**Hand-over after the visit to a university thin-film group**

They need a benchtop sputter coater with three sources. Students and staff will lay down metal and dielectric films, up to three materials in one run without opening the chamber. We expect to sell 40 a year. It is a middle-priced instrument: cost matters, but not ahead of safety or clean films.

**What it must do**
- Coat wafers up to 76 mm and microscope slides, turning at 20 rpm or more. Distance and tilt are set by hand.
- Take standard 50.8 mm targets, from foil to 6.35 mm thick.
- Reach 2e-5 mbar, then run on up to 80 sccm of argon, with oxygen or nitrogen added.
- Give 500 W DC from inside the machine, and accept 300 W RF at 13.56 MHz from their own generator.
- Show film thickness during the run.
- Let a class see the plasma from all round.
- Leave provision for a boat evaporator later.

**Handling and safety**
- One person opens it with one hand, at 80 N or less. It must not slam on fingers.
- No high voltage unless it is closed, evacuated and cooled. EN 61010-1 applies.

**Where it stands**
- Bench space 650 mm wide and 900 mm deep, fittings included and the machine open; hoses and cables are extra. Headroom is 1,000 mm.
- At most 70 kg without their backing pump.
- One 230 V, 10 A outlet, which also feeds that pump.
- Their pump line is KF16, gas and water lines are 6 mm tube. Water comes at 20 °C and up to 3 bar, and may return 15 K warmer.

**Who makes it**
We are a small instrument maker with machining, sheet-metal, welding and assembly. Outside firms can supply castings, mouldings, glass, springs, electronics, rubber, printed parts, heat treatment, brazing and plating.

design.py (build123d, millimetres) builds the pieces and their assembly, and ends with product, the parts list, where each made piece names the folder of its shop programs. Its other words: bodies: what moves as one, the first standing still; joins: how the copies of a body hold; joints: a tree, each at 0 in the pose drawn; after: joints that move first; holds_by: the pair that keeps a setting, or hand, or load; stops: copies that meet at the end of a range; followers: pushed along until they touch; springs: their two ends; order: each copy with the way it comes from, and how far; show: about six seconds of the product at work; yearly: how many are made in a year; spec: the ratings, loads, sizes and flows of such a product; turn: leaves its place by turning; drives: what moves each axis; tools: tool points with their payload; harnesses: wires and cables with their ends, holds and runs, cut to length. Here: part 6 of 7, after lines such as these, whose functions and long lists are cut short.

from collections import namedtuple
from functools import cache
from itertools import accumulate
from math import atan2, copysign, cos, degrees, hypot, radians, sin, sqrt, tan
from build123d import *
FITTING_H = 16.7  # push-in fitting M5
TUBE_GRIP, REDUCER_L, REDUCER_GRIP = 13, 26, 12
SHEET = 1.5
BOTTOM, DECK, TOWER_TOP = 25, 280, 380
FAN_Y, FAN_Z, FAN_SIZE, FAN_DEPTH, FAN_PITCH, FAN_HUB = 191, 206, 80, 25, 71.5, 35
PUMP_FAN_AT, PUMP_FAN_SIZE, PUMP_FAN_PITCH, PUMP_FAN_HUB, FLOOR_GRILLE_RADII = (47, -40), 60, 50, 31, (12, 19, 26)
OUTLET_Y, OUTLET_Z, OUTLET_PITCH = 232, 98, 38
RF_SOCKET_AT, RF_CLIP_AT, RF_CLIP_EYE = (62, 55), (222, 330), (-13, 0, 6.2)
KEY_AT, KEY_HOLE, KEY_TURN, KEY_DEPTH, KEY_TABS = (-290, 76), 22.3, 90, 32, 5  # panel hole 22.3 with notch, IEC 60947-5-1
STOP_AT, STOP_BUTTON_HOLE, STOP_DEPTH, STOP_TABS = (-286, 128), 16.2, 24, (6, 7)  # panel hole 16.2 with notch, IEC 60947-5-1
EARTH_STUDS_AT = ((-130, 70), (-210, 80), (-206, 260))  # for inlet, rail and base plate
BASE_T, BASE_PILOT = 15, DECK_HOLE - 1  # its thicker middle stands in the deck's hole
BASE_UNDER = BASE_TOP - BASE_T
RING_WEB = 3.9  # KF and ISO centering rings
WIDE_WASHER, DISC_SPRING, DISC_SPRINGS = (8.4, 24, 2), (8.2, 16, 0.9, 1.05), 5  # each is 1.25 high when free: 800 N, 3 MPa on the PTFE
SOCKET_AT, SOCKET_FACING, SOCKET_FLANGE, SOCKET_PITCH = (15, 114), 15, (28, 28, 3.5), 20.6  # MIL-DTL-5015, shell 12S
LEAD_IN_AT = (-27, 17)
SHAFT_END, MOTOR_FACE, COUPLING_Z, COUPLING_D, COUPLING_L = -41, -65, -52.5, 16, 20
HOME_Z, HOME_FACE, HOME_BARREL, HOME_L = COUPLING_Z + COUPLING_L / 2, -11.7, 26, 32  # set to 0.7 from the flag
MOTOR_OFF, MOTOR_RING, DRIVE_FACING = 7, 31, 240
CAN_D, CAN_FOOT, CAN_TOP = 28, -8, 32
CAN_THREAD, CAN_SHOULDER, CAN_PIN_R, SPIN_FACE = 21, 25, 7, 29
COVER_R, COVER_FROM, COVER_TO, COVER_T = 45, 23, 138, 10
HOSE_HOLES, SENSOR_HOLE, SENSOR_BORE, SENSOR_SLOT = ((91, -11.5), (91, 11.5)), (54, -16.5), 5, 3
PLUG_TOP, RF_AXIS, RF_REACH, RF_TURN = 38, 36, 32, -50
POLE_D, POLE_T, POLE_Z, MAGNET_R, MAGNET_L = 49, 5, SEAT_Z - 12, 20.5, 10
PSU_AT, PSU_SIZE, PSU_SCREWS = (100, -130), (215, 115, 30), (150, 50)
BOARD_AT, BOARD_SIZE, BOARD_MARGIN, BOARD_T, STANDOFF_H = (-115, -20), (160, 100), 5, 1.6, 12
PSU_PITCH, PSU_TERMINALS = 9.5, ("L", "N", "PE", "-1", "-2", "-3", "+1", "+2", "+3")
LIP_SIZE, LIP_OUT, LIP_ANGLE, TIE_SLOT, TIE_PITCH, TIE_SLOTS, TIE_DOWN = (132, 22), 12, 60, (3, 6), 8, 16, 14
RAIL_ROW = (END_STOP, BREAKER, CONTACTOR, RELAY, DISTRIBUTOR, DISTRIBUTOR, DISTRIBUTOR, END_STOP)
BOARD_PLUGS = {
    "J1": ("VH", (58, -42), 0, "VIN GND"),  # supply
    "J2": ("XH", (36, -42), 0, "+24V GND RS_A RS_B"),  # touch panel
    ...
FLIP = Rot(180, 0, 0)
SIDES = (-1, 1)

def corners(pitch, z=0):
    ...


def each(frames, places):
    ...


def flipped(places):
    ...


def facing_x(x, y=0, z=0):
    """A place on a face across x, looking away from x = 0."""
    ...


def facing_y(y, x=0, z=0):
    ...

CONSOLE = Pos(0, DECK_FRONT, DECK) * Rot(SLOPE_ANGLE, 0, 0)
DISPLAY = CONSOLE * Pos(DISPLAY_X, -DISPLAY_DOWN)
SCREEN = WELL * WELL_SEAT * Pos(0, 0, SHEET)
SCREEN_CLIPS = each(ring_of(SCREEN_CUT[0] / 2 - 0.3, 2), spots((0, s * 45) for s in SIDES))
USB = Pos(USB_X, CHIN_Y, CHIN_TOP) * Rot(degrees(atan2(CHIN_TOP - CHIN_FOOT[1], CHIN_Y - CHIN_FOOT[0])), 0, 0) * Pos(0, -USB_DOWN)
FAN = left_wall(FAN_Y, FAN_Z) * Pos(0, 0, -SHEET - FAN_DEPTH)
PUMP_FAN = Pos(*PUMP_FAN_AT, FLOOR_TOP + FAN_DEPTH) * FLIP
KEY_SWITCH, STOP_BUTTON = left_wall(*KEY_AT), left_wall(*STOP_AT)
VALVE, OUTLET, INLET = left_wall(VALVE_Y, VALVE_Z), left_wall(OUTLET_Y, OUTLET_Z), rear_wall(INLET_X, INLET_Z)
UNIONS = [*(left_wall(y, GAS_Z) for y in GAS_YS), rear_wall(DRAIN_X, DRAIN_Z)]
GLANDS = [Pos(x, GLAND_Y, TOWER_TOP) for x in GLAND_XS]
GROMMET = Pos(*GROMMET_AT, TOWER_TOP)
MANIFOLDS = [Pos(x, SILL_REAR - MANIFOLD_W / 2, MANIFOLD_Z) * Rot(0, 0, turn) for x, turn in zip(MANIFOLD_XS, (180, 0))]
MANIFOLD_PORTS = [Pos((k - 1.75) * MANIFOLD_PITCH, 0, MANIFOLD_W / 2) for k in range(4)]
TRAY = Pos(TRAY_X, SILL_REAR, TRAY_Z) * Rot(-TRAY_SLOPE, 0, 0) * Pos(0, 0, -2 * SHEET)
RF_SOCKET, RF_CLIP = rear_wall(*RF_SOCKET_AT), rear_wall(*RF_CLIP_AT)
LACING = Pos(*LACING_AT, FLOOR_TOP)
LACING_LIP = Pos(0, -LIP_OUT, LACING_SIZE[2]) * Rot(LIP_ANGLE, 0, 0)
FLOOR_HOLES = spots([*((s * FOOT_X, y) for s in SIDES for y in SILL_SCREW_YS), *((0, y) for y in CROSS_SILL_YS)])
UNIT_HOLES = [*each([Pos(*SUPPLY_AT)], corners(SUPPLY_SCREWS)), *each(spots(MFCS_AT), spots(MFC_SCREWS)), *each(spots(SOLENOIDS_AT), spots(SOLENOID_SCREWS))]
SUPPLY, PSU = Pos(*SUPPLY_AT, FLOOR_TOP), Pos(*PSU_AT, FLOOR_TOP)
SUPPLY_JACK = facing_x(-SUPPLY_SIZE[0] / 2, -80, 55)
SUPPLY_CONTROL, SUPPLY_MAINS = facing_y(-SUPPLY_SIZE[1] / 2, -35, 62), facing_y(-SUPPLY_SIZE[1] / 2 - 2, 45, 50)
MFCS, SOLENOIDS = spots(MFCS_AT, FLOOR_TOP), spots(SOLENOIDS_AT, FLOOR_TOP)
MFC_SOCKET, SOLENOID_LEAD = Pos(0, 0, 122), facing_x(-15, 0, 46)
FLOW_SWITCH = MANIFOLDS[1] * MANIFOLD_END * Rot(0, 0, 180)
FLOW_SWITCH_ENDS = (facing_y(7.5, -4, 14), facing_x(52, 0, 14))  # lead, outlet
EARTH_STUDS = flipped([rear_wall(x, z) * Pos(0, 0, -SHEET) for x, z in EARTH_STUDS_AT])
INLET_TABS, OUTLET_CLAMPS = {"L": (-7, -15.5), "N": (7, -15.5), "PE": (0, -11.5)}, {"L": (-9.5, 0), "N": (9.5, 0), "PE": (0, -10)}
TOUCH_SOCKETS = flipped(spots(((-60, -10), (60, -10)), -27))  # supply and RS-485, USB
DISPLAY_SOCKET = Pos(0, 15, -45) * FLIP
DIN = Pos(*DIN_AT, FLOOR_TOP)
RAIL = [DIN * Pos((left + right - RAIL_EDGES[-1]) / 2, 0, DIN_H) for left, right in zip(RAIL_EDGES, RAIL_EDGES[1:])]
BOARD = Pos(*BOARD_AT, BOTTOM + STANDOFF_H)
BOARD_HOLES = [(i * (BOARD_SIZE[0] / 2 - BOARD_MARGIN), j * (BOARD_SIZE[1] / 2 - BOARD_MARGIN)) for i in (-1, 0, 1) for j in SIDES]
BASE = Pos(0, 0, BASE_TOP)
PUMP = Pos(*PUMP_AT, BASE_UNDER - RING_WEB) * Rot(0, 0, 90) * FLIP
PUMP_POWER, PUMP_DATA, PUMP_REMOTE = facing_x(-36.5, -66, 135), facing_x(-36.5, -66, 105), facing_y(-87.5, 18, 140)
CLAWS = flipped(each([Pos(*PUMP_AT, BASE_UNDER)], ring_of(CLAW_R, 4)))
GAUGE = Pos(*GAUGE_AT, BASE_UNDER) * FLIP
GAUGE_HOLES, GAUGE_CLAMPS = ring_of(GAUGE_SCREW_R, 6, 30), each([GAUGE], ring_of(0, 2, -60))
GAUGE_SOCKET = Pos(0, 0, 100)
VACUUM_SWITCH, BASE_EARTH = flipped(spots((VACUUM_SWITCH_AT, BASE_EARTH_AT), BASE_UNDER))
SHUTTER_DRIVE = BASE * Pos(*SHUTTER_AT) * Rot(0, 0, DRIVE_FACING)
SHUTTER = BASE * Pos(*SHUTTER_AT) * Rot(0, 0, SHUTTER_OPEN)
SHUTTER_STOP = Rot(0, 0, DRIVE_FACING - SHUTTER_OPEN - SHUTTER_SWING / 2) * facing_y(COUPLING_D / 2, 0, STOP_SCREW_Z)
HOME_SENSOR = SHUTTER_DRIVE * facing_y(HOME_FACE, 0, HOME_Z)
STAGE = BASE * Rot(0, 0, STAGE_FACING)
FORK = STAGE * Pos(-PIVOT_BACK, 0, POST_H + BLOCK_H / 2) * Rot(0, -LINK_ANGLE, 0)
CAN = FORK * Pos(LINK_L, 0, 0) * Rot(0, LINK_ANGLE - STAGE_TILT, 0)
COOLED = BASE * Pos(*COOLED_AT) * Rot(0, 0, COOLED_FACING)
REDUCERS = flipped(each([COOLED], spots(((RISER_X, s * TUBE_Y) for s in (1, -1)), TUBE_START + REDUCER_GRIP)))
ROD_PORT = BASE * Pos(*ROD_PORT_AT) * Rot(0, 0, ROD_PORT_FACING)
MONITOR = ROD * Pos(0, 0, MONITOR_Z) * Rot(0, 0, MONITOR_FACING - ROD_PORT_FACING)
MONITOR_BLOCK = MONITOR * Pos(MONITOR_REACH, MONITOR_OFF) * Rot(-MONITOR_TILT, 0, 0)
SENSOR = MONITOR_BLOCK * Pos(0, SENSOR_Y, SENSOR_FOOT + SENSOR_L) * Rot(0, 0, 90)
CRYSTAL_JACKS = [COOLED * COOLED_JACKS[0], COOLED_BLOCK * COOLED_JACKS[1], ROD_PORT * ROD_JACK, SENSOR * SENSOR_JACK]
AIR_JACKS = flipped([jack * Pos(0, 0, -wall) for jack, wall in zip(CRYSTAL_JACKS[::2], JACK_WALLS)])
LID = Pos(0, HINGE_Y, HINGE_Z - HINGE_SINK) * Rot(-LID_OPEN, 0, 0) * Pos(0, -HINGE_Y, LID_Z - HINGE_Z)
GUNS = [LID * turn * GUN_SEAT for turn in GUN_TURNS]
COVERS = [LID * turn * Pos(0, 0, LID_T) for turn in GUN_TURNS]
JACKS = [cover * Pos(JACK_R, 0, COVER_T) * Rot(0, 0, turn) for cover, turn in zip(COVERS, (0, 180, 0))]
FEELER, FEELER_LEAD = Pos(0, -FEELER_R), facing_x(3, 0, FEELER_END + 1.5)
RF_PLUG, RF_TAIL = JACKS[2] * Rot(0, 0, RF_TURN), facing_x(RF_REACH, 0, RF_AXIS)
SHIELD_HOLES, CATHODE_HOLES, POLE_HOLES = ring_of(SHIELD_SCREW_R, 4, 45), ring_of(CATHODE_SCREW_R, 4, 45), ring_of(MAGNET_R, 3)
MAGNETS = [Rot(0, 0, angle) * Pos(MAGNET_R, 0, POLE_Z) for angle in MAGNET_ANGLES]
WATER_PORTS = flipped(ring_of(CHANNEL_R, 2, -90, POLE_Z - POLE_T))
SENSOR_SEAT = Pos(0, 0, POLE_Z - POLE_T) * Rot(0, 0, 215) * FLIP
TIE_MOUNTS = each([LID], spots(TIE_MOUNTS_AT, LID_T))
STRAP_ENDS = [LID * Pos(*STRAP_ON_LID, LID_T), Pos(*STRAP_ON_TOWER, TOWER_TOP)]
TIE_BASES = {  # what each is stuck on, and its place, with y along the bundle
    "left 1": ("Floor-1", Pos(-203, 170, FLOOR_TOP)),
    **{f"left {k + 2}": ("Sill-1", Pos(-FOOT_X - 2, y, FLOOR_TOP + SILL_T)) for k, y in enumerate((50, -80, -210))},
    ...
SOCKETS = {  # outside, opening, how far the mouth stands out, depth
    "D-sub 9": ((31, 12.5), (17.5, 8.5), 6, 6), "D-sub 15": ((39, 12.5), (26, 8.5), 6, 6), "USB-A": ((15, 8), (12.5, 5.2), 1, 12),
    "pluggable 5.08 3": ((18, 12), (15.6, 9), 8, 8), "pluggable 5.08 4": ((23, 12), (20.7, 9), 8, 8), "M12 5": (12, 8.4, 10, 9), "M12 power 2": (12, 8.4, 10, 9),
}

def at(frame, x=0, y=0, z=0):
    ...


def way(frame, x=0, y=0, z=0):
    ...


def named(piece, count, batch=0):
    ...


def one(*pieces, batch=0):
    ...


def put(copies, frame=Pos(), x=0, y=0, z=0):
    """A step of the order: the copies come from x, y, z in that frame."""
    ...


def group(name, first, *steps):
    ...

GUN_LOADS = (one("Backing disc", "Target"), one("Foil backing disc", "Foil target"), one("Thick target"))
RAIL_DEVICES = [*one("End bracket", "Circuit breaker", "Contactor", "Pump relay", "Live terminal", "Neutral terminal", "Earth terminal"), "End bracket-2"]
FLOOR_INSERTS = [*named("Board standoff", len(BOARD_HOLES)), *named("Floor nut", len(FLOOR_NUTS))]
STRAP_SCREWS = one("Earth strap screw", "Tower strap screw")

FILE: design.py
def cathode_steps(k, gun):
    own = lambda *pieces: one(*pieces, batch=k)
    housing_seal, cup_seal = named("Cathode seal", 2, k)
    return [
        group(f"cathode {k + 1}", own("Cathode cup"),
              put([*own("Centre magnet", "Inner water seal", "Outer water seal"), cup_seal, *named("Ring magnet", len(MAGNETS), k)], gun, z=-15),
              put(own("Pole plate"), gun, z=-15), put([*named("Pole screw", 3, k), *named("Gun fitting", 2, k), *own("Gun sensor")], gun, z=-25),
              put(own("Cathode insulator"), gun, z=-30)),
        put([housing_seal], gun, z=12),
        {"put": [f"@cathode {k + 1}"], "path": [way(gun, z=31), way(LID, z=-90)]},
        {"put": own("Backing ring"), "path": [way(gun, z=-24), way(LID, z=70)]},
        *({"put": named(piece, len(CATHODE_HOLES), k), "path": [way(gun, z=-33), way(LID, z=70)]} for piece in ("Screw sleeve", "Cathode screw")),
    ]


def target_steps(k, gun):
    outward = lambda clear: [way(gun, z=clear), way(LID, z=-90)]
    return [*({"put": [copy], "path": outward(13)} for copy in (*GUN_LOADS[k], *one("Clamp ring", "Ground shield", batch=k))),
            {"put": named("Shield screw", 4, k), "path": outward(22)}]


def tie_steps(*hosts, beyond=()):
    """The tie bases that are stuck on these pieces."""
    return [{"put": [f"Tie base-{k + 1}"], "path": [way(place, z=12), *beyond]} for k, (host, place) in enumerate(TIE_BASES.values()) if host in hosts]


SHELL_STEPS = [
    {"put": one("Deck")},
    group("well", one("Screen well"), put(["Well cheek-1"], x=-20), put(["Well cheek-2"], x=20)),
    {"put": ["@well"], "path": [way(CONSOLE, z=-20), [0, 0, -300]]},
    put(named("Deck beam", 2), z=-270), put(one("Gutter"), z=-40),
    group("tower", one("Tower"), put(one("Hinge beam"), z=-370), put([*named("Foreline nut", 2), "RF clip nut-1", *named("Earth stud", 3)], y=-20),
          put(one("Drip tray"), TRAY, y=-20)),
    {"put": ["@tower"], "path": [[0, 0, 5], [0, 120, 0]]},
    group("left wall", one("Left side"), put(one("Left panel frame", "Sill"), x=40), put(named("Panel nut", 6), x=40)),
    group("right wall", one("Right side"), put(["Right panel frame-1", "Sill-2"], x=-40), put(named("Panel nut", 6, 1), x=-40)),
    put(["@left wall"], x=-60), put(["@right wall"], x=60), put(named("Cross sill", 2), z=-30), put(named("Screen nut", 4), SCREEN, z=-20),
]
WALL_STEPS = [
    *tie_steps("Sill-1", "Left side-1", "Left panel frame-1", "Deck beam-1", "Tower-1", "Drip tray-1", beyond=([40, 0, 0], [0, 0, -DECK])),
    *tie_steps("Deck beam-2", beyond=([0, -25, 0], [40, 0, 0], [0, 0, -DECK])),
    *tie_steps("Sill-2", beyond=([-40, 0, 0], [0, 0, -DECK])),
    # An arbor press holds the seat down on the spring while its screw goes in; the hanger's shoulder then keeps the spring shut in.
    *(group(f"post {k + 1}", one("Hinge post", batch=k), put(one("Spring hanger", batch=k), z=130),
            *(put(one(piece, batch=k), z=-135) for piece in ("Tappet", "Lid spring", "Spring seat", "Seat screw", "Post plug"))) for k in range(2)),
    put(named("Hinge socket", 2), z=50), put(["@post 1"], z=50), put(["@post 2"], z=50),
    *({"put": named(piece, 2), "path": [[0, 0, -60], [-40, 0, 0], [0, 0, -TOWER_TOP]]} for piece in ("Post washer", "Post screw")),
    put([*named("Cable gland", 2), *one("Hose grommet", "Blanking plug")], z=30),
    *(group(f"manifold {k + 1}", one("Manifold", batch=k), put(named("Manifold fitting", 4, k), z=20), put(one(end), place, x=20),
            put(one("Manifold plug", batch=k), place, x=-20)) for k, (place, end) in enumerate(zip(MANIFOLDS, ("Manifold inlet", "Flow switch")))),
    *({"put": [f"@manifold {k + 1}"], "path": [[aside, -3, 0], [0, -57, 0], [0, 0, -250]]} for k, aside in enumerate((100, 0))),
    put(named("Manifold washer", 4), y=20), put(named("Manifold screw", 4), y=20),
    {"put": one("Fan frame", "Fan rotor"), "path": [[40, 0, 0], [0, 0, -240]]}, put(named("Fan screw", 4), x=-40), put(named("Fan nut", 4), x=20),
    *(put(one("Wall union", "Wall union collar", batch=k), place, z=30) for k, place in enumerate(UNIONS)),
    *({"put": one("Wall union nut", batch=k), "path": [way(place, z=-55), [0, 0, -TOWER_TOP]]} for k, place in enumerate(UNIONS)),
    put(one("Water valve", "Water valve lever"), x=-40), put(one("Water valve nut"), x=40),
    put(one("Pump outlet"), x=-40), put(named("Outlet screw", 4), x=-20), put(named("Outlet nut", 4), x=40),
    put(one("Mains inlet"), y=40), put(one("RF socket", "RF socket insert"), y=30), put(one("RF socket nut"), y=-30), put(one("USB socket"), y=-40),
    put(one("Key switch head", "Key switch lock"), x=-45), put(one("Stop button", "Stop button cap"), x=-40),
    *({"put": one(nut), "path": [[45, 0, 0], [0, 0, -130]]} for nut in ("Key switch nut", "Stop button nut")),
    put(named("Display rail", 2), DISPLAY, z=-20), put(named("Display rail screw", 4), DISPLAY, z=20),
    put([*one("Pump display", "Pump display window"), *named("Pump display key", 4)], DISPLAY, z=60), put(named("Display screw", 4), DISPLAY, z=20),
    group("screen", one("Screen plate"), put(one("Touch panel", "Touch glass", "Touch screen"), SCREEN, z=40),
          *({"put": one("Touch panel clip", batch=k), "path": [way(SCREEN, z=5.75), way(SCREEN * place, x=50)]} for k, place in enumerate(SCREEN_CLIPS)),
          put(named("Clip screw", 4), SCREEN, z=-30)),
    put(["@screen"], SCREEN, z=90), put(named("Screen washer", 4), SCREEN, z=60), put(named("Screen screw", 4), SCREEN, z=60),
]
CRYSTAL_STACK = ("Contact bush", "Crystal contact", "Crystal", "Crystal cap")
BASE_STEPS = [
    group("shutter bolt", one("Shutter feedthrough"), put(["Shaft seal-1"], z=20), put(one("Seal spacer"), z=20), put(["Shaft seal-2"], z=20), put(one("Seal bush"), z=20),
          put(one("Shutter bearing outer", "Shutter bearing inner"), z=-20), put(one("Port seal"), z=-50)),
    group("cooled monitor", one("Cooled block"), put(one("Supply coil", "Return coil"), COOLED, x=-20), put(one("Block plug"), COOLED, y=-15),
          put(one("Crystal feedthrough"), z=-70), put(["Crystal jack-1"], z=15), put(one("Angled leaf"), z=-15), put(["Crystal jack-2"], COOLED, x=-10),
          put(["Port seal-2"], z=-60), *(put(one(piece), z=25) for piece in ("Crystal holder", *CRYSTAL_STACK))),
    group("monitor head", one("Monitor block"), put(one("Sensor body"), SENSOR, x=-20), put(["Angled leaf-2"], SENSOR, z=-20), put(["Crystal jack-4"], SENSOR, x=-15),
          put(one("Sensor back"), SENSOR, z=-15), *(put(one(piece, batch=1), SENSOR, z=25) for piece in CRYSTAL_STACK)),
    group("rod bolt", one("Rod feedthrough"), put(["Crystal jack-3"], z=15), put(["Port seal-4"], z=-30),
          *(put(one(piece), z=20) for piece in ("Rod foot", "Rod foot screw", "Monitor rod")), put(one("Rod set screw"), ROD_PORT, x=15)),
    group("monitor", one("Monitor clamp"), put(one("Monitor set screw"), MONITOR, x=15), put(one("Monitor arm"), MONITOR, x=30), put(["Monitor set screw-2"], z=15),
          put(["@monitor head"], MONITOR, x=40), put(one("Block set screw"), MONITOR_BLOCK, z=15)),
    group("spin drive", one("Can cap"), put(one("Spin motor", "Spin motor shaft"), CAN, z=-25), put(named("Spin motor screw", 2), CAN, z=15),
          put(one("Table hub"), CAN, z=15), put(one("Hub set screw"), CAN, y=15), put(one("Motor can"), CAN, z=-35), put(one("Sample table"), CAN, z=15)),
    group("motor bracket", one("Motor bracket"), put(one("Stop plate"), SHUTTER_DRIVE, y=20)),
    group("gauge cap", one("Gauge cap"), put(one("Gauge mesh"), z=-45)),
    group("base", one("Base plate"),
          put(one("Pump ring", "Pump seal"), z=-20), put(one("Pump case", "Pump foot", "Pump stator", "Pump rotor"), z=-30),
          *({"put": one(piece, batch=k), "path": [[0, 0, -drop], way(claw, x=200)]} for piece, drop in (("Claw", 5), ("Claw washer", 5), ("Claw bolt", 37)) for k, claw in enumerate(CLAWS)),
          *(put(one(piece), z=30) for piece in ("Stage post", "Stage disc", "Stage block")), put(one("Stage screw"), STAGE, x=-15), put(one("Stage fork"), FORK, x=40),
          put(["@spin drive"], CAN, z=40), put(named("Stop pin", 2), STAGE, y=15),
          *(put([f"{piece}-{k + 1}", f"{piece}-{k + 3}"], STAGE, y=15 * side) for piece in ("Pivot washer", "Pivot screw") for k, side in enumerate(SIDES)),
          put(["@shutter bolt"], z=60), {"put": ["@motor bracket"], "path": [[0, 0, -30], way(SHUTTER_DRIVE, y=-40)]},
          {"put": one("Port nut"), "path": [[0, 0, -10], way(SHUTTER_DRIVE, x=-50)]}, put(one("Shutter shaft"), z=60),
          {"put": one("Coupling"), "path": [[0, 0, -9.5], way(SHUTTER_DRIVE, x=-50)]},
          put(one("Shutter motor", "Shutter motor shaft"), z=-60), put(named("Shutter set screw", 2), SHUTTER, y=10),
          *({"put": one("Shutter motor screw", batch=k), "path": [[0, 0, 8], way(SHUTTER_DRIVE, x=aside), [0, 0, -150]]} for k, aside in enumerate((12, -12, -25))),
          {"put": one("Home flag screw"), "path": [way(SHUTTER_DRIVE, y=-8), way(SHUTTER_DRIVE, x=-50)]}, put(one("Shutter stop screw"), SHUTTER * SHUTTER_STOP, z=15),
          put(one("Home sensor", "Home sensor cap"), SHUTTER_DRIVE, y=-30), put(one("Home sensor nut"), SHUTTER_DRIVE, y=-20),
          put(one("Gauge ring", "Gauge seal"), z=-20), put(one("Gauge port", "Gauge head"), z=-20),
          *(put(one("Gauge clamp", batch=k), place, y=40) for k, place in enumerate(GAUGE_CLAMPS)),
          *({"put": one("Gauge screw", batch=k), "path": [[0, 0, -17], way(GAUGE * place, x=15), [0, 0, -150]]} for k, place in enumerate(GAUGE_HOLES)),
          put(["@cooled monitor"], z=60), put(["@rod bolt"], z=40), put(["Port nut-2", "Port nut-3"], z=-50), put(one("Long air jack", "Short air jack"), z=-40),
          put([*named("Tube reducer", 2), "Vacuum switch-1", "Earth washer-4"], z=-30), *tie_steps("Base plate-1", "Pump foot-1"),
          put(["Signal socket-1", *named("Diffuser", 2), *named("Electrode seal", 2)], z=30), put(named("Signal socket screw", 4), z=30),
          put(one("Motor lead in", "Motor lead in plug"), z=BASE_T + 12), put(["Motor lead in nut-1", *named("Gas fitting", 2)], z=-30),
          put(named("Electrode insulator", 2), z=30), put(named("Electrode insulator", 2, 1), z=-30), put(named("Ball seal", 2), z=30),
          put(named("Electrode ball", 2), z=30), put(named("Electrode washer", 2), z=-30),
          *(put(named("Disc spring", 2, k), z=-30) for k in range(DISC_SPRINGS)), put(named("Electrode screw", 2), z=-50),
          put(one("Guard ring"), z=30), put(named("Guard spacer", 4), z=20), put(one("Guard mesh"), z=60), put(one("Guard roof"), z=8), put(named("Guard nut", 4), z=10),
          put(["@monitor"], z=130), put(["@gauge cap"], z=30), put(one("Shutter arm"), z=20), put(["Shutter set screw-3"], SHUTTER, y=15), put(one("Shutter blade"), z=20),
          put(named("Blade screw", 2), z=20)),
    put(["@base"], z=190), *(put([f"Base screw-{k}"], z=-20) for k in (1, 2, 4, 5, 6)), {"put": ["Base screw-3"], "path": [[0, 0, -20], [-25, 0, 0], [0, 0, -DECK]]},
    put(one("Foreline ring", "Foreline seal"), y=20), put(one("Foreline hose"), y=280), put(named("Foreline screw", 2), y=20),
    *(put(one(piece, batch=k), x=-40 * side) for piece in ("Foreline clamp", "Foreline clamp screw") for k, side in enumerate(SIDES)),
]
FLOOR_STEPS = [
    group("vent valve", ["Gas valve-1"], put(one("Vent fitting"), x=-20), put(["Gas elbow-1"], x=20)),
    *(group(f"gas train {k + 1}", one("Flow controller block", "Flow controller case", batch=k), put(one("Inlet elbow", batch=k), x=-20),
            *(put([copy], x=20) for copy in (f"Gas adapter-{k + 1}", f"Gas valve-{k + 2}", outlet))) for k, outlet in enumerate(("Gas elbow-2", "Gas tee-1"))),
    group("gas panel", ["@gas train 1"], put(one("Gas link"), y=-20), put(["@gas train 2"], y=-20)),
    group("floor", one("Floor"), put(FLOOR_INSERTS, z=-20), put(one("Mounting rail", "Control board", "Lacing bar"), z=30),
          put(one("Sputter supply", "Supply header"), z=30), put(one("Low voltage supply", "Supply terminals"), z=30),
          put([*named("Mounting rail screw", 2), *named("Lacing bar screw", 2), *named("Board screw", len(BOARD_HOLES))], z=20),
          put(one("Pump fan frame", "Pump fan rotor"), z=90), put(named("Pump fan screw", 4), z=-40), put(named("Pump fan nut", 4), z=60),
          *(put([device], z=30) for device in RAIL_DEVICES), put(["@vent valve"], z=130), put(["@gas panel"], z=130),
          *(put(named(piece, len(UNIT_HOLES)), z=-20) for piece in ("Unit washer", "Unit screw")), put(named("Supply screw", 4), z=-20),
          *tie_steps("Floor-1", "Sputter supply-1", "Low voltage supply-1", *named("Flow controller case", 2), "Lacing bar-1")),
    put(["@floor"], z=-150), put(named("Floor screw", len(FLOOR_HOLES)), z=-20),
    *(step for k in range(4) for step in (group(f"foot {k + 1}", one("Foot", "Foot pad", batch=k), put(one("Foot nut", batch=k), z=30)), put([f"@foot {k + 1}"], z=-30))),
    *({"put": one(piece, batch=k), "path": [[0, -15, 0], [0, -70, 230 - z], [500, 0, 0]]} for piece in ("Earth washer", "Earth nut") for k, (_, z) in enumerate(EARTH_STUDS_AT)),
    {"put": one("Base earth screw"), "path": [[0, 0, -40], [20, 0, 0], [0, 0, -35], [330, 0, 0]]},
]
LID_STEPS = [
    group("glass", one("Glass cylinder"), put(["Chamber gasket-1"], z=-20), put(["Chamber gasket-2"], z=20)),
    put(one("Splinter guard"), z=260), put(["@glass"], z=260),
    group("hub", one("Spindle hub"), *(put([copy], LID, z=-25) for copy in ("Shaft seal-3", "Seal spacer-2", "Shaft seal-4", "Seal bush-2", "Port seal-3"))),
    # The bearing is pressed on the spindle by its inner ring, and later into the hub by its outer ring.
    group("spindle", one("Spindle"), put(one("Spindle bearing outer", "Spindle bearing inner"), LID, z=-70)),
    *(group(f"arm {k + 1}", one("Lid arm", batch=k), *(put([bush], x=20 * side) for bush, side in zip(named("Arm bush", 2, k), SIDES))) for k in range(2)),
    *(group(f"bridge {k + 1}", one("Power jack", batch=k), put(one("Socket bridge", batch=k), LID, z=-30), put(named("Jack screw", 4, k), LID, z=30),
            put(one("Plug switch", "Plug switch stem", batch=k), LID, z=-30)) for k in range(3)),
    group("lid", one("Lid"), put(named("Gun housing", 3), LID, z=-30), put(["@hub"], LID, z=30), put(one("Hub nut"), LID, z=-80),
          *(step for k, gun in enumerate(GUNS) for step in cathode_steps(k, gun)),
          *(step for k, gun in enumerate(GUNS) for step in target_steps(k, gun)),
          *(put([f"@bridge {k + 1}"], LID, z=30) for k in range(3)), put([*named("Sensor bush", 3), *named("Tie mount", 2)], LID, z=30),
          put([*named("Bridge screw", 6), *named("Tie mount screw", 2)], LID, z=30),
          put([*named("Outer cover", 3), *named("Inner cover", 3)], LID, z=30), put(named("Cover screw", 9), LID, z=30),
          put(["@spindle"], LID, z=70), put(one("Knob nut"), LID, z=30), put(one("Knob"), LID, z=30),
          *(put(one(piece), LID, z=-60) for piece in ("Gun blade", "Blade washer", "Blade nut")),
          put(["@arm 1"], LID, z=80), put(["@arm 2"], LID, z=80), put(named("Arm screw", 4), LID, z=30)),
    # A feeler strip under each hanger's shoulder holds the tappet off the cam while the pin goes in; it comes free at the lid's stop.
    put(["@lid"], z=60), put(named("Thrust washer", 4), y=-30), put(named("Hinge pin", 2), x=40),
    *(put([f"{piece}-{k + 1}", f"{piece}-{k + 3}"], x=15 * side) for piece in ("Pin washer", "Pin screw") for k, side in enumerate(SIDES)),
    *(put([copy], place, z=15) for copies in (named("Strap washer", 2), STRAP_SCREWS) for copy, place in zip(copies, STRAP_ENDS)),
    put(one("Power plug", "Plug boot"), LID, z=30), put(one("RF plug"), LID, z=30), put(one("RF clip"), y=20), put(one("RF clip screw"), y=20),
]
CLOSING_STEPS = [
    put(one("Left panel"), x=-80), put(named("Panel washer", 6), x=-20), put(named("Panel screw", 6), x=-20),
    put(one("Right panel"), x=20), put(named("Panel washer", 6, 1), x=20), put(named("Panel screw", 6, 1), x=20), put(one("Pump plug"), x=-80),
    put(one("Name plate"), CONSOLE, z=20), put(one("Type plate"), x=-20),
]
WIRED = "Earth washer-1"  # the cabinet is wired through its side openings, before the earth nuts go on
EARTH, GAS_HOSE, WATER_HOSE = [("PE", "green-yellow", 0)], "white PTFE hose 6x4", "white PU hose 6x4"


def lead_end(copy, by, frame, z=0):
    return {"on": copy, "by": by, "at": at(frame, z=z), "out": way(frame, z=1)}


def row_end(copy, by, frame, z=0, pitch=1.6):
    return {**lead_end(copy, by, frame, z), "row": way(frame, x=1), "pitch": pitch}


def socket_end(copy, kind, frame):
    return {**lead_end(copy, kind, frame, SOCKETS[kind][2]), "row": way(frame, x=1), "keyed": "numbered sleeves"}


def angled_end(copy, kind, frame):
    """An angled plug; its cable leaves against the frame's y."""
    return {**socket_end(copy, kind, frame), "exit": way(frame, y=-1)}


def ring_end(copy, frame, z):
    """Its wire leaves along the frame's y."""
    return {"on": copy, "by": "ring M4", "at": at(frame, z=z), "out": way(frame, y=1), "row": way(frame, z=1)}


def single_ends(copy, by, places):
    """Wires that end side by side, each at the place of its pin."""
    middle = sum((place.position for place in places.values()), Vector()) / len(places)
    return {"on": copy, "by": by, "at": at(Pos(middle)), "out": way(next(iter(places.values())), z=1), "pins": {pin: at(place) for pin, place in places.items()}}


def rail_end(device, side, **entries):
    """side: the front (-1) or the rear end; entries: the number of each pin's entry."""
    k = RAIL_DEVICES.index(f"{device}-1")
    return single_ends(RAIL_DEVICES[k], "ferrule", {pin: RAIL[k] * facing_y(side * RAIL_ROW[k].height / 2, *RAIL_ROW[k].entries[n]) for pin, n in entries.items()})


def psu_end(*pins):
    across = lambda pin: PSU_PITCH * (PSU_TERMINALS.index(pin) - len(PSU_TERMINALS) // 2)
    return single_ends("Supply terminals-1", "ferrule", {pin: PSU * facing_x(5 - PSU_SIZE[0] / 2, across(pin), 19) for pin in pins})


def inlet_end(*pins):
    return single_ends("Mains inlet-1", "spade 4.8", {pin: INLET * Pos(*INLET_TABS[pin], -26) * FLIP for pin in pins})


def breakout(frame, place, along):
    return {"at": at(frame, *place), "along": way(frame, *Vector(along).normalized())}


def ties(bundle, *names):
    """Holds on the tie bases of these names, for a bundle so thick."""
    return {name: {"tie": f"Tie base-{list(TIE_BASES).index(name) + 1}", **breakout(TIE_BASES[name][1], (0, 0, 4.2 + bundle / 2), (0, 1, 0))} for name in names}


def lacing(bundle, bridge):
    """A tie through two slots of the lacing bar; the bridges between them count from the middle."""
    return {"bar": {"tie": "Lacing bar-1", **breakout(LACING * LACING_LIP, (bridge * TIE_PITCH, -TIE_DOWN, bundle / 2 + 0.2), (0, 1, 0))}}


def manifold_end(k, port):
    return lead_end(f"Manifold fitting-{len(MANIFOLD_PORTS) * k + port + 1}", "fitting", MANIFOLDS[k] * MANIFOLD_PORTS[port], FITTING_H)


def cooling_hoses():
    """Blue brings the water and red takes it on. The links in the manifolds put the cathodes in series: 3, 2, 1."""
    feet = (((1, 2), (0, 0)), ((0, 1), (1, 0)), ((1, 1), (0, 2)))  # manifold and port of each gun's red and blue hose
    ends, runs, hoses, down = {}, [], [], (0, 0, -1)
    holds = {
        "pair 1": breakout(LID, (-68, 8, 82), (0.25, 1, 0)), "pair 2": breakout(LID, (44, 16, 62), (-0.8, 0.6, -0.1)), "pair 3": breakout(LID, (-28, 90, 48), (-1, 0.1, -0.1)),
        "trunk": breakout(LID, (-55, 110, 29), (-0.4, 1, -0.5)), "saddle": {"tie": "Tie mount-1", **breakout(TIE_MOUNTS[0], (0, 8.5, 10), (0, 1, 0))},
        "grommet": {"by": "Hose grommet-1", **breakout(GROMMET, (0, 0, -SHEET / 2), down)}, "fork": breakout(GROMMET, (0, 0, -30), down),
    }
    for k, (gun, cover, lengths) in enumerate(zip(GUNS, COVERS, ((132, 117), (132, 122), (87, 72)))):
        for side, colour in enumerate(("red", "blue")):
            top, foot, port = f"gun {k + 1} {colour}", f"manifold {k + 1} {colour}", side if k else 1 - side
            ends[top] = {**lead_end(f"Gun fitting-{2 * k + port + 1}", "fitting", gun * WATER_PORTS[port], FITTING_H), "after": f"Cathode screw-{len(CATHODE_HOLES) * k + 1}"}
            ends[foot] = manifold_end(*feet[k][side])
            runs += [[top, lengths[side], at(cover, *HOSE_HOLES[port]), at(cover, *HOSE_HOLES[port], COVER_T), f"pair {k + 1}"], ["fork", 133, foot]]
            hoses.append({"kind": f"{colour} PU hose 4x2.5", "d": 4, "from": top, "to": foot})
    tied = (["pair 1", 124, "trunk"], ["pair 2", 149, at(LID, 0, 35, 50), at(LID, -35, 62, 44), "trunk"], ["saddle", 230, at(GROMMET, 0, 20, 85), "grommet"])
    runs += [*({"via": via, "cover": "white ties"} for via in tied), ["pair 3", 42, "trunk"], ["trunk", 30, "saddle"], ["grommet", 30, "fork"]]
    return {"name": "Cooling hoses", "after": "@lid", "ends": ends, "holds": holds, "runs": runs, "cables": hoses}


def board_plug(ref):
    return {"board": "Control board-1", "ref": ref, "keyed": "numbered sleeves"}

def board_jack(ref):
    """The plug of a crystal cable, screwed down over the jack to its square foot."""
    return lead_end("Control board-1", "SMA", BOARD * Pos(*BOARD_PLUGS[ref][1], BOARD_T), 1.7)


def sensor_cables():
    """Each cable serves a gun's thermistor and its plug switch. Among the live parts its cores lie in silicone-glass sleeving for 4 kV."""
    ends, runs, cables, wires = {}, [], [], []
    holds = {
        "lid": breakout(LID, (-34, 124, 25), (-0.5, 1, -0.2)), "saddle": {"tie": "Tie mount-2", "after": "@lid", **breakout(TIE_MOUNTS[1], (0, 8.5, 7), (0, 1, 0))},
        "gland": {"by": "Cable gland-1", "after": "@lid", **breakout(GLANDS[0], (0, 0, 15), (0, 0, -1))}, "board": breakout(BOARD, (48, 56, 78), (0, -0.4, -1)),
        **{name: {**tie, "after": "@lid"} for name, tie in (ties(5.8, "tower 1") | ties(6.4, "beam 4", "sensors") | lacing(7, 6)).items()},
    }
    arcs = ((165, (-38, 20, 46), (-40, 80, 26)), (230, (38, 0, 42), (38, 60, 28), (30, 100, 26), (-10, 114, 28)), (135, (26, 76, 38), (22, 104, 34), (-10, 112, 32)))
    for k, (gun, cover, (length, *arc)) in enumerate(zip(GUNS, COVERS, arcs)):
        top, switch, split, bush, foot = (f"{name} {k + 1}" for name in ("gun", "switch", "split", "bush", "input"))
        holds[bush] = {"by": f"Sensor bush-{k + 1}", "after": f"Sensor bush-{k + 1}", **breakout(cover, (*SENSOR_HOLE, COVER_T / 2), (0, 0, 1))}
        ends[top] = row_end(f"Gun sensor-{k + 1}", "lead", gun * SENSOR_SEAT * facing_x(7, 0, 4), pitch=1)
        ends[switch] = {**row_end(f"Plug switch-{k + 1}", "lead", JACKS[k] * FEELER * FEELER_LEAD, pitch=1), "after": f"@bridge {k + 1}"}
        ends[split] = {"by": "strip", "body": "lid", **breakout(cover, (*SENSOR_HOLE, -1), (0, 0, -1))}
        ends[foot] = {**board_plug(f"J{8 + k}"), "fitted_in_place": True, "after": "@lid"}
        runs += [{"via": [top, 55, split], "cover": "white sleeve"}, {"via": [switch, 34 if k == 1 else 20, split], "cover": "white sleeve"}, [split, 6, bush],
                 [bush, length, *(at(LID, *point) for point in arc), "lid"], ["board", 75, foot]]
        cores = list(zip(BOARD_PLUGS[f"J{8 + k}"][3].split(), "1234", (f"{top}.1", f"{top}.2", f"{switch}.1", f"{switch}.2"), ("white", "brown", "green", "yellow")))
        cables.append({"kind": "4x0.05 grey cable", "d": 2.8, "from": split, "to": foot, "cores": [[net, pin, pin, colour, 0.004] for net, pin, _, colour in cores]})
        wires += [[net, f"{split}.{pin}", end, f"0.05 mm2 {colour}", 0.004] for net, pin, end, colour in cores]
    runs += [["lid", 27, "saddle"], ["saddle", 205, at(GLANDS[0], 0, 30, 90), "gland"], ["gland", 106, "tower 1"],
             {"via": ["tower 1", 62, "beam 4", 130, "sensors", 92, [-77, 80, 174], "bar", 40, "board"], "cover": "braid"}]
    return {"name": "Cathode sensors", "after": "Shield screw-12", "ends": ends, "holds": holds, "runs": runs, "cables": cables, "wires": wires}


def cathode_lead(k, gun, jack):
    """From the jack's pin to a screw of the pole plate; the current returns through lid, bridge and the cable's screen."""
    ends = {"pin": lead_end(f"Power jack-{k + 1}", "solder", jack * FLIP, COVER_T + 3),
            "pole": {"on": f"Pole screw-{3 * k + 2}", "by": "ring M3", "at": at(gun * POLE_HOLES[1], z=POLE_Z - POLE_T),
                     "out": way(gun * POLE_HOLES[2], x=1), "row": way(gun, z=-1), "after": f"@bridge {k + 1}"}}
    return {"name": f"Cathode lead {k + 1}", "after": f"Power jack-{k + 1}", "ends": ends, "runs": [{"via": ["pin", 62, "pole"], "cover": "white sleeve"}],
            "wires": [[f"CATHODE{k + 1}", "pin.1", "pole.1", "AWG22 PTFE white", 0.5]]}


def leads(name, start, end, via, size, wires, after=WIRED, cover="sleeve", **more):
    """Single wires, pin to pin: each with its net, colour and amps."""
    pins = [list(side.get("pins", range(1, len(wires) + 1))) for side in (start, end)]
    return {"name": name, "after": after, "ends": {"a": start, "b": end}, "runs": [{"via": ["a", *via, "b"], **({"cover": cover} if len(wires) > 1 else {})}],
            "wires": [[net, f"a.{a}", f"b.{b}", f"{size} {colour}", amps] for a, b, (net, colour, amps) in zip(*pins, wires)], **more}


def line(name, kind, diameter, start, end, *via, after=WIRED, **more):
    """One ready-made cable or hose between two ends."""
    return {"name": name, "after": after, "ends": {"a": start, "b": end}, "runs": [["a", *via, "b"]], "cables": [{"kind": kind, "d": diameter, "from": "a", "to": "b"}], **more}


def signal_cable(name, ref, end, pins, amps, *via, **more):
    """A screened cable from these pins of a unit to a plug of the board, where the screen joins GND. Its cores have the colours of DIN 47100."""
    cores = [[net, str(pin), str(k + 1), colour, amps if net in ("+24V", "GND") else 0.1 if net in ("RF_COIL", "RF_BACK") else 0.01]
             for k, (net, pin, colour) in enumerate(zip(BOARD_PLUGS[ref][3].split(), pins, ("white", "brown", "green", "yellow", "grey", "pink")))]
    return {"name": name, "after": WIRED, "ends": {"a": end, "b": board_plug(ref)}, "runs": [["a", *via, "b"]],
            "cables": [{"kind": f"{len(cores)}x{0.25 if amps >= 0.1 else 0.14} screened cable", "from": "a", "to": "b", "cores": cores}], **more}


def plug_wires(ref, *wires):
    """From the pins of a board's plug in turn: each with the pin where it ends, its colour and amps."""
    return [[net, f"board.{k + 1}", pin, f"AWG24 {colour}", amps] for k, (net, (pin, colour, amps)) in enumerate(zip(BOARD_PLUGS[ref][3].split(), wires))]


def mains_wires(*wires):
    colours = {"L": "brown", "N": "blue", "P": "green-yellow"}
    return [[net, start, end, f"1.5 mm2 {colours[net[0]]}", amps] for net, start, end, amps in wires]


def mains_loom():
    """Runs along the left sill, past the front ends of the rail's devices, and along the right sill; the signals keep to the middle of the floor."""
    ends = {
        "inlet": inlet_end("L", "N"), "stud": ring_end("Earth stud-2", EARTH_STUDS[1], 1.3),
        "outlet": single_ends("Pump outlet-1", "ferrule", {pin: OUTLET * Pos(*spot, -30) * FLIP for pin, spot in OUTLET_CLAMPS.items()}),
        "breaker": rail_end("Circuit breaker", -1, L=0, N=1), "contactor": rail_end("Contactor", -1, T1=0, T2=1), "relay": rail_end("Pump relay", -1, COM=0, NO=1),
        "live": rail_end("Live terminal", -1, a=0, b=3), "neutral": rail_end("Neutral terminal", -1, a=0, b=3), "earth": rail_end("Earth terminal", -1, a=0, b=1, c=2, d=3),
        "24 V": psu_end("L", "N", "PE"), "supply": socket_end("Supply header-1", "pluggable 5.08 3", SUPPLY * SUPPLY_MAINS),
    }
    holds = {**ties(10, "left 1", "left 2", "left 3", "left 4", "front 1", "front 2"), **ties(7.5, "front 3", "front 4", "right"),
             **{f"fork {k + 1}": breakout(DIN, (x, -88, 12), (1, 0, 0)) for k, x in enumerate((-35, 20, 62))}}
    runs = [
        {"via": ["inlet", 98, "left 1"], "cover": "sleeve"}, ["stud", 135, "left 1"], {"via": ["outlet", 108, [-200, 228, 80], "left 1"], "cover": "sleeve"},
        {"via": ["left 1", 127, "left 2", 132, "left 3", 132, "left 4", 105, "front 1"], "cover": "sleeve"},
        {"via": ["front 1", 49, "fork 1", 56, "fork 2", 43, "fork 3", 51, "front 2"], "cover": "ties"},
        ["front 1", 57, "breaker"], ["fork 1", 70, "contactor"], ["fork 2", 54, "relay"], ["fork 2", 65, "live"], ["fork 3", 70, "neutral"], ["fork 3", 65, "earth"],
        {"via": ["front 2", 70, "front 4", 110, [-24, -190, 48], "24 V"], "cover": "sleeve"}, {"via": ["front 2", 147, "front 3", 146, "right", 140, "supply"], "cover": "sleeve"},
    ]
    return {"name": "Mains loom", "after": WIRED, "ends": ends, "holds": holds, "runs": runs, "wires": mains_wires(
        ("L_IN", "inlet.L", "breaker.L", 6.5), ("N_IN", "inlet.N", "breaker.N", 6.5), ("PE", "stud.1", "earth.a", 0),
        ("L", "live.a", "relay.COM", 2.5), ("L_PUMP", "relay.NO", "outlet.L", 2.5), ("N", "neutral.a", "outlet.N", 2.5), ("PE", "earth.b", "outlet.PE", 0),
        ("L", "live.b", "24 V.L", 1), ("N", "neutral.b", "24 V.N", 1), ("PE", "earth.c", "24 V.PE", 0),
        ("L_HV", "contactor.T1", "supply.1", 3), ("N_HV", "contactor.T2", "supply.2", 3), ("PE", "earth.d", "supply.3", 0))}


def rail_links():
    """Behind the rail: from the breaker to the terminals, and from there to the contactor."""
    ends = {"breaker": rail_end("Circuit breaker", 1, L=0, N=1), "contactor": rail_end("Contactor", 1, L1=0, L2=1),
            "live": rail_end("Live terminal", 1, a=1, b=2), "neutral": rail_end("Neutral terminal", 1, a=1, b=2)}
    holds = {f"fork {k + 1}": breakout(DIN, (x, 78, 24), (1, 0, 0)) for k, x in enumerate((-15, 8))}
    runs = [["breaker", 65, "fork 1"], ["contactor", 55, "fork 1"], {"via": ["fork 1", 23.5, "fork 2"], "cover": "ties"}, ["fork 2", 54, "live"], ["fork 2", 71, "neutral"]]
    return {"name": "Rail links", "after": WIRED, "ends": ends, "holds": holds, "runs": runs, "wires": mains_wires(
        ("L", "breaker.L", "live.b", 6.5), ("N", "breaker.N", "neutral.b", 6.5), ("L", "live.a", "contactor.L1", 3), ("N", "neutral.a", "contactor.L2", 3))}


def coil_leads():
    ends = {"board": board_plug("J15"), "contactor": rail_end("Contactor", 1, NC21=3, A1=4), "contactor front": rail_end("Contactor", -1, NC22=3, A2=4),
            "relay": rail_end("Pump relay", 1, A1=0, A2=1)}
    runs = (["board", 85, "fork"], ["fork", 55, "contactor"], ["fork", 45, "relay"], ["fork", 195, at(RAIL[2], 15, 0, 84), at(RAIL[2], 15, -50, 62), "contactor front"])
    return {"name": "Coil leads", "after": WIRED, "ends": ends, "holds": {"fork": breakout(DIN, (-4, 85, 55), (0, -1, 0))},
            "runs": [{"via": via, "cover": "sleeve"} for via in runs],
            "wires": plug_wires("J15", ("contactor.A1", "orange", 0.13), ("contactor front.A2", "violet", 0.13), ("relay.A1", "red", 0.09), ("relay.A2", "grey", 0.09),
                                ("contactor.NC21", "white", 0.02), ("contactor front.NC22", "pink", 0.02))}


def stop_loom():
    """One contact of the stop button feeds the key switch, the other the motors and gas valves."""
    tabs = dict(zip(("11", "12", "21", "22"), flipped(each([STOP_BUTTON], corners(STOP_TABS, -STOP_DEPTH - 7)))))
    ends = {"board": board_plug("J20"), "stop": single_ends("Stop button-1", "solder", tabs),
            "key": row_end("Key switch head-1", "solder", KEY_SWITCH * FLIP, KEY_DEPTH + 7, KEY_TABS)}
    holds = {**ties(5, "stop 1", "stop 2"), "fork": breakout(Pos(), (-203, -255, 102), (-0.7, 1, -0.3))}
    runs = (["stop", 50, "fork"], ["key", 52, "fork"], ["fork", 90, "stop 1", 130, "stop 2", 150, [-143, -76, 92], "board"])
    return {"name": "Stop loom", "after": WIRED, "ends": ends, "holds": holds, "runs": [{"via": via, "cover": "sleeve"} for via in runs],
            "wires": [*plug_wires("J20", ("stop.11", "yellow", 0.16), ("key.2", "orange", 0.16), ("key.3", "white", 0.02), ("stop.21", "red", 1), ("stop.22", "pink", 1)),
                      ["KEY", "stop.12", "key.1", "AWG24 grey", 0.16]]}


def base_loom():
    ends = {"board": board_plug("J6"), "spin": row_end("Motor lead in-1", "solder", Pos(*LEAD_IN_AT, BASE_UNDER) * FLIP, 10, 2),
            "home": row_end("Home sensor cap-1", "lead", HOME_SENSOR, HOME_L), "vacuum": row_end("Vacuum switch-1", "spade 6.3", VACUUM_SWITCH, 35, 10),
            "sample": row_end("Signal socket-1", "solder", Pos(*SOCKET_AT, BASE_UNDER) * FLIP, 8, 5.6)}
    runs = [["spin", 58, "base"], ["vacuum", 110, [-5, 55, 215], "base"], ["sample", 100, "base"], {"via": ["base", 118, "fork"], "cover": "braid"},
            ["home", 78, "fork"], {"via": ["fork", 148, "board"], "cover": "braid"}]
    return {"name": "Base plate loom", "after": WIRED, "ends": ends, "holds": {**ties(5, "base"), "fork": breakout(Pos(), (-96, 32, 191), (0, 0, -1))}, "runs": runs,
            "wires": plug_wires("J6", ("spin.1", "white", 0.2), ("spin.2", "pink", 0.2), ("home.1", "brown", 0.02), ("home.2", "black", 0.01), ("home.3", "blue", 0.02),
                                ("vacuum.1", "red", 0.13), ("vacuum.2", "yellow", 0.13), ("sample.1", "violet", 0.001), ("sample.2", "grey", 0.001))}


def valve_loom():
    names = ("vent", "argon", "reactive")
    ends = {"board": board_plug("J7"), "water": row_end("Flow switch-1", "lead", FLOW_SWITCH * FLOW_SWITCH_ENDS[0]),
            **{name: row_end(f"Gas valve-{k + 1}", "lead", valve * SOLENOID_LEAD) for k, (name, valve) in enumerate(zip(names, SOLENOIDS))}}
    holds = {**ties(6, "valves"), **ties(3.4, "tray"), **{f"fork {k + 1}": breakout(valve, (-36, -22, 44), (0, -1, 0)) for k, valve in enumerate(SOLENOIDS)}}
    runs = [{"via": ["water", 90, [24, 234, 165], "tray", 100, "fork 1"], "cover": "sleeve"}, *([name, 34, f"fork {k + 1}"] for k, name in enumerate(names)),
            {"via": ["fork 1", 44, "fork 2", 72, "fork 3", 60, "valves", 115, [-32, 20, 75], "board"], "cover": "braid"}]
    return {"name": "Valve loom", "after": WIRED, "ends": ends, "holds": holds, "runs": runs,
            "wires": plug_wires("J7", *((f"{name}.{k + 1}", colour, 0.17) for name in names for k, colour in enumerate(("red", "black"))),
                                ("water.1", "yellow", 0.13), ("water.2", "orange", 0.13))}


def crystal_hoses():
    ends, runs, hoses = {}, [], []
    for k, (colour, front, rear) in enumerate((("blue", 125, 120), ("red", 135, 150))):
        ends[f"coil {k + 1}"] = lead_end(f"Tube reducer-{k + 1}", "fitting", REDUCERS[k], REDUCER_L)
        ends[colour] = manifold_end(k, 3)
        runs.append([f"coil {k + 1}", front, at(Pos(0, 22) * REDUCERS[k], z=REDUCER_L + 19), f"beam {k + 1}", rear, colour])
        hoses.append({"kind": f"{colour} PU hose 4x2.5", "d": 4, "from": f"coil {k + 1}", "to": colour})
    return {"name": "Crystal hoses", "after": WIRED, "ends": ends, "holds": ties(4, "beam 1", "beam 2"), "runs": runs, "cables": hoses}


def union_end(k):
    return lead_end(f"Wall union-{k + 1}", "fitting", UNIONS[k] * FLIP, 20)


# Mains, 230 V 6.5 A: inlet with switch and fuse, breaker, terminals; then the 24 V 8.8 A supply, the backing pump's outlet by its motor-rated relay, and the
#   sputter supply by the contactor. Earth: the inlet has a stud of its own on the shell; two more studs bond rail and base plate, a strap bonds the lid, and
#   toothed washers bond side panels, screen plate, manifolds and the units on the floor.
# Cathode, 1200 V 0.5 A: sputter supply, cathode cable, jack, lead, pole plate, cup, target; back through shield, lid and the cable's screen.
#   The cable is plugged on the gun in use, or parked on a free one. The supply earths its screen, and so the plug's shell.
# 24 V: turbo pump 4.6 A, which feeds its display; control board 2.3 A behind a fuse of 3.15 A, which feeds touch panel, two fans, gauge and flow controllers.
# 12 V 2 A, made on the board: one bridge for the shutter motor, with encoder and home sensor, and one for the spin motor.
# The board switches three gas valves, contactor, pump relay, turbo start, high voltage and the RF mains box; it sets both flows and the current, and reads gauge,
#   flows, volts, amps, two crystals, the cathodes' three thermistors and one on the sample, if that is plugged in.
# Interlock: 24 V pass vacuum switch, flow switch, stop button and key in series, and then feed the contactor, the RF relay K1 and the safety relay K2.
#   At 3.4 bar the guns in series pass 0.75 l/min and the crystal 0.45, which alone doesn't close the flow switch. K2's coil has its return only while
#   comparators find the gauge sound and under 1.2 mbar, and exactly two of the three plug switches closed: both plugs are then screwed home on jacks.
#   Contactor, K1 and the supply's enable line all return through K2. It holds itself; once it has dropped, only the key's start position brings it in,
#   by way of the contactor's mirror contact, and the controller can't. The key comes out at off. The stop button also cuts both motors and the gas valves.
# RF, 13.56 MHz 300 W: generator and matching box stand beside the machine, as the backing pump does. Their cable plugs on any gun; the socket in the rear
#   wall gives them the set point, and 24 V 0.1 A that pass K1 and return through K2. These feed a box in the generator's mains lead, where a contactor
#   cuts both poles and a relay opens the generator's interlock loop.
HARNESSES = [
    mains_loom(),
    rail_links(),
    leads("Inlet earth", inlet_end("PE"), ring_end("Earth stud-1", EARTH_STUDS[0] * Rot(0, 0, 180), 1.3), [125, [-160, 225, 90], [-135, 262, 105]], "1.5 mm2", EARTH),
    leads("Base earth", ring_end("Base earth screw-1", BASE_EARTH * Rot(0, 0, 135), 0.5), ring_end("Earth stud-3", EARTH_STUDS[2], 1.3), [120, "beam 3", 138],
          "2.5 mm2", EARTH, holds=ties(3.6, "beam 3")),
    leads("Earth strap", *(ring_end(screw, place, 0.5) for screw, place in zip(STRAP_SCREWS, STRAP_ENDS)), [250, at(STRAP_ENDS[1], -2, 45, 80)],
          "2.5 mm2 flex", EARTH, "Strap washer-2"),
    line("Backing pump cord", "3x0.75 black cable", 6.5, lead_end("Pump plug-1", "mould", OUTLET * facing_y(-36, 0, 34), 17),
         {"by": "open", "at": [-380, OUTLET_Y, 3.5], "out": [1, 0, 0]}, 120, after="Pump plug-1"),
    # the N plugs are clamped and soldered on their cables
    line("Cathode cable", "black coax", 5, {**lead_end("Power jack-1", "mould", JACKS[0], PLUG_TOP), "drawn": "Power plug-1"},
         lead_end("Sputter supply-1", "BNC", SUPPLY * SUPPLY_JACK, 14) | {"fitted_in_place": True},
         432, at(JACKS[0], z=55), at(LID, -32, 15, 118), at(LID, 8, 110, 80), at(LID, 22, 200, 50), "gland", 106, "tower 2", 320, [28, 170, 215], [0, 70, 130],
         holds={"gland": {"by": "Cable gland-2", **breakout(GLANDS[1], (0, 0, 15), (0, 0, -1))}, **ties(5, "tower 2")}, after="Power plug-1"),
    line("RF cable", "black coax", 10, {**lead_end("Power jack-3", "mould", RF_PLUG * RF_TAIL), "drawn": "RF plug-1"},
         {"by": "open", "at": [RF_CLIP_AT[0] - RF_CLIP_EYE[0], 400, 5.5], "out": [0, -1, 0]}, 470, [150, 275, 560], [262, 295, 470], "clip", 390, after="RF plug-1",
         holds={"clip": {"by": "RF clip-1", "after": "RF clip-1", **breakout(RF_CLIP, RF_CLIP_EYE, (0, 1, 0))}}),
    *(cathode_lead(k, gun, jack) for k, (gun, jack) in enumerate(zip(GUNS, JACKS))),
    leads("Turbo pump leads", socket_end("Pump foot-1", "M12 power 2", PUMP * PUMP_POWER), psu_end("+1", "-3"), [148, [-18, -168, 115], [-38, -132, 68]], "1 mm2",
          [("VIN", "red", 4.6), ("GND", "black", 4.6)]),
    leads("Board feed", psu_end("+2", "-2"), board_plug("J1"), [105, [-45, -90, 75]], "1 mm2", [("VIN", "red", 2.3), ("GND", "black", 2.3)]),
    leads("Fan leads", {**row_end("Fan frame-1", "lead", FAN * facing_x(FAN_SIZE / 2, -20, 2)), "row": [0, 0, 1]}, board_plug("J4"),
          [80, "wall", 100, "leg", 80], "AWG24", [("+24V", "red", 0.1), ("GND", "black", 0.1)], cover="twisted", holds=ties(2.8, "wall", "leg")),
    leads("Pump fan leads", {**row_end("Pump fan frame-1", "lead", PUMP_FAN * facing_x(-PUMP_FAN_SIZE / 2, 0, 2)), "row": [0, 1, 0]}, board_plug("J21"),
          [85], "AWG24", [("+24V", "red", 0.1), ("GND", "black", 0.1)], cover="twisted"),
    leads("Shutter motor leads", row_end("Shutter motor-1", "lead", SHUTTER_DRIVE * Pos(0, -MOTOR_OFF - 11, MOTOR_FACE) * FLIP, 66.8, 2), board_plug("J5"), [150], "AWG24",
          [("SHUT_A", "red", 1), ("SHUT_B", "black", 1), ("GND", "grey", 0.02), ("+5V", "blue", 0.02), ("ENC_A", "yellow", 0.01), ("ENC_B", "white", 0.01)]),
    leads("Spin motor leads", row_end("Motor lead in plug-1", "solder", BASE * Pos(*LEAD_IN_AT), 11, 2), row_end("Spin motor-1", "lead", CAN * Pos(0, 0, SPIN_FACE) * FLIP, 25, 1),
          [17, "plug", 205, at(BASE, -44, 10, 50), at(BASE, -54, 10, 30), at(BASE, -38, 32, 12), at(BASE, 20, 46, 14), at(CAN, z=-22), at(CAN, z=CAN_FOOT)],
          "AWG28 PTFE", [("SPIN_A", "white", 0.2), ("SPIN_B", "pink", 0.2)], "Motor lead in-1", "twisted",
          holds={"plug": {"by": "Motor lead in plug-1", **breakout(BASE, (*LEAD_IN_AT, 28), (0, 0, 1))}}),
    coil_leads(),
    stop_loom(),
    base_loom(),
    valve_loom(),
    sensor_cables(),
    signal_cable("Touch panel cable", "J2", socket_end("Touch panel-1", "pluggable 5.08 4", SCREEN * TOUCH_SOCKETS[0]), (1, 2, 3, 4), 0.25,
                 135, "panel 1", 116, "panel 2", 112, holds=ties(5.3, "panel 1", "panel 2")),
    signal_cable("Turbo remote cable", "J3", socket_end("Pump foot-1", "D-sub 9", PUMP * PUMP_REMOTE), (2, 8, 9), 0.02, 113),
    signal_cable("Flow controller cable 1", "J11", angled_end("Flow controller case-1", "D-sub 9", MFCS[0] * MFC_SOCKET), (3, 4, 6, 2), 0.2,
                 74, "flow", 93, [-152, 88, 167], "bar", 110, holds=ties(5.3, "flow") | lacing(5.3, -5)),
    signal_cable("Flow controller cable 2", "J12", angled_end("Flow controller case-2", "D-sub 9", MFCS[1] * MFC_SOCKET), (3, 4, 6, 2), 0.2,
                 79, "bar", 118, holds=lacing(5.3, 1)),
    signal_cable("Gauge cable", "J13", socket_end("Gauge head-1", "D-sub 9", GAUGE * Pos(0, 0, RING_WEB) * GAUGE_SOCKET), (3, 4, 5), 0.1, 125),
    signal_cable("Supply control cable", "J14", socket_end("Sputter supply-1", "D-sub 15", SUPPLY * SUPPLY_CONTROL), (4, 5, 3, 1, 9), 0.02,
                 144, [74, -88, 98], "control", 103, holds=ties(4.7, "control")),
    signal_cable("RF control cable", "J18", row_end("RF socket insert-1", "solder", RF_SOCKET * FLIP, 19), (1, 2, 3, 4), 0.02,
                 82, "RF 1", 117, "RF 2", 80, "RF 3", 145, [0, -12, 60], [-18, -34, 87], holds=ties(4.4, "RF 1", "RF 2", "RF 3")),
    line("Pump display cable", "4x0.25 screened cable", 5.3, angled_end("Pump display-1", "M12 5", DISPLAY * DISPLAY_SOCKET),
         angled_end("Pump foot-1", "M12 5", PUMP * PUMP_DATA * Rot(0, 0, -90)), 140, "display", 140, holds=ties(5.3, "display")),
    line("USB lead", "USB cable", 4, lead_end("USB socket-1", "mould", USB * FLIP, 22), socket_end("Touch panel-1", "USB-A", SCREEN * TOUCH_SOCKETS[1]),
         84, "USB", 148, [168, -245, 75], holds=ties(4, "USB")),
    # the leads in the chamber end in crimped SMA plugs, which are drawn with their jacks
    line("Cooled crystal lead", "grey coax", 1.4, lead_end("Crystal jack-1", "mould", CRYSTAL_JACKS[0], 15), lead_end("Crystal jack-2", "mould", CRYSTAL_JACKS[1], 15),
         100, at(COOLED, -12, 0, 70), after="@cooled monitor"),
    line("Rod crystal lead", "grey coax", 1.4, lead_end("Crystal jack-3", "mould", CRYSTAL_JACKS[2], 15), lead_end("Crystal jack-4", "mould", CRYSTAL_JACKS[3], 15),
         160, at(BASE, 93, 72, 74), at(BASE, 88, 78, 112), at(BASE, 62, 80, 132), after="@monitor"),
    line("Cooled crystal cable", "black coax", 2.8, lead_end("Short air jack-1", "SMA", AIR_JACKS[0], 9.5), board_jack("J16"), 124, "bar", 130, holds=lacing(2.8, -3)),
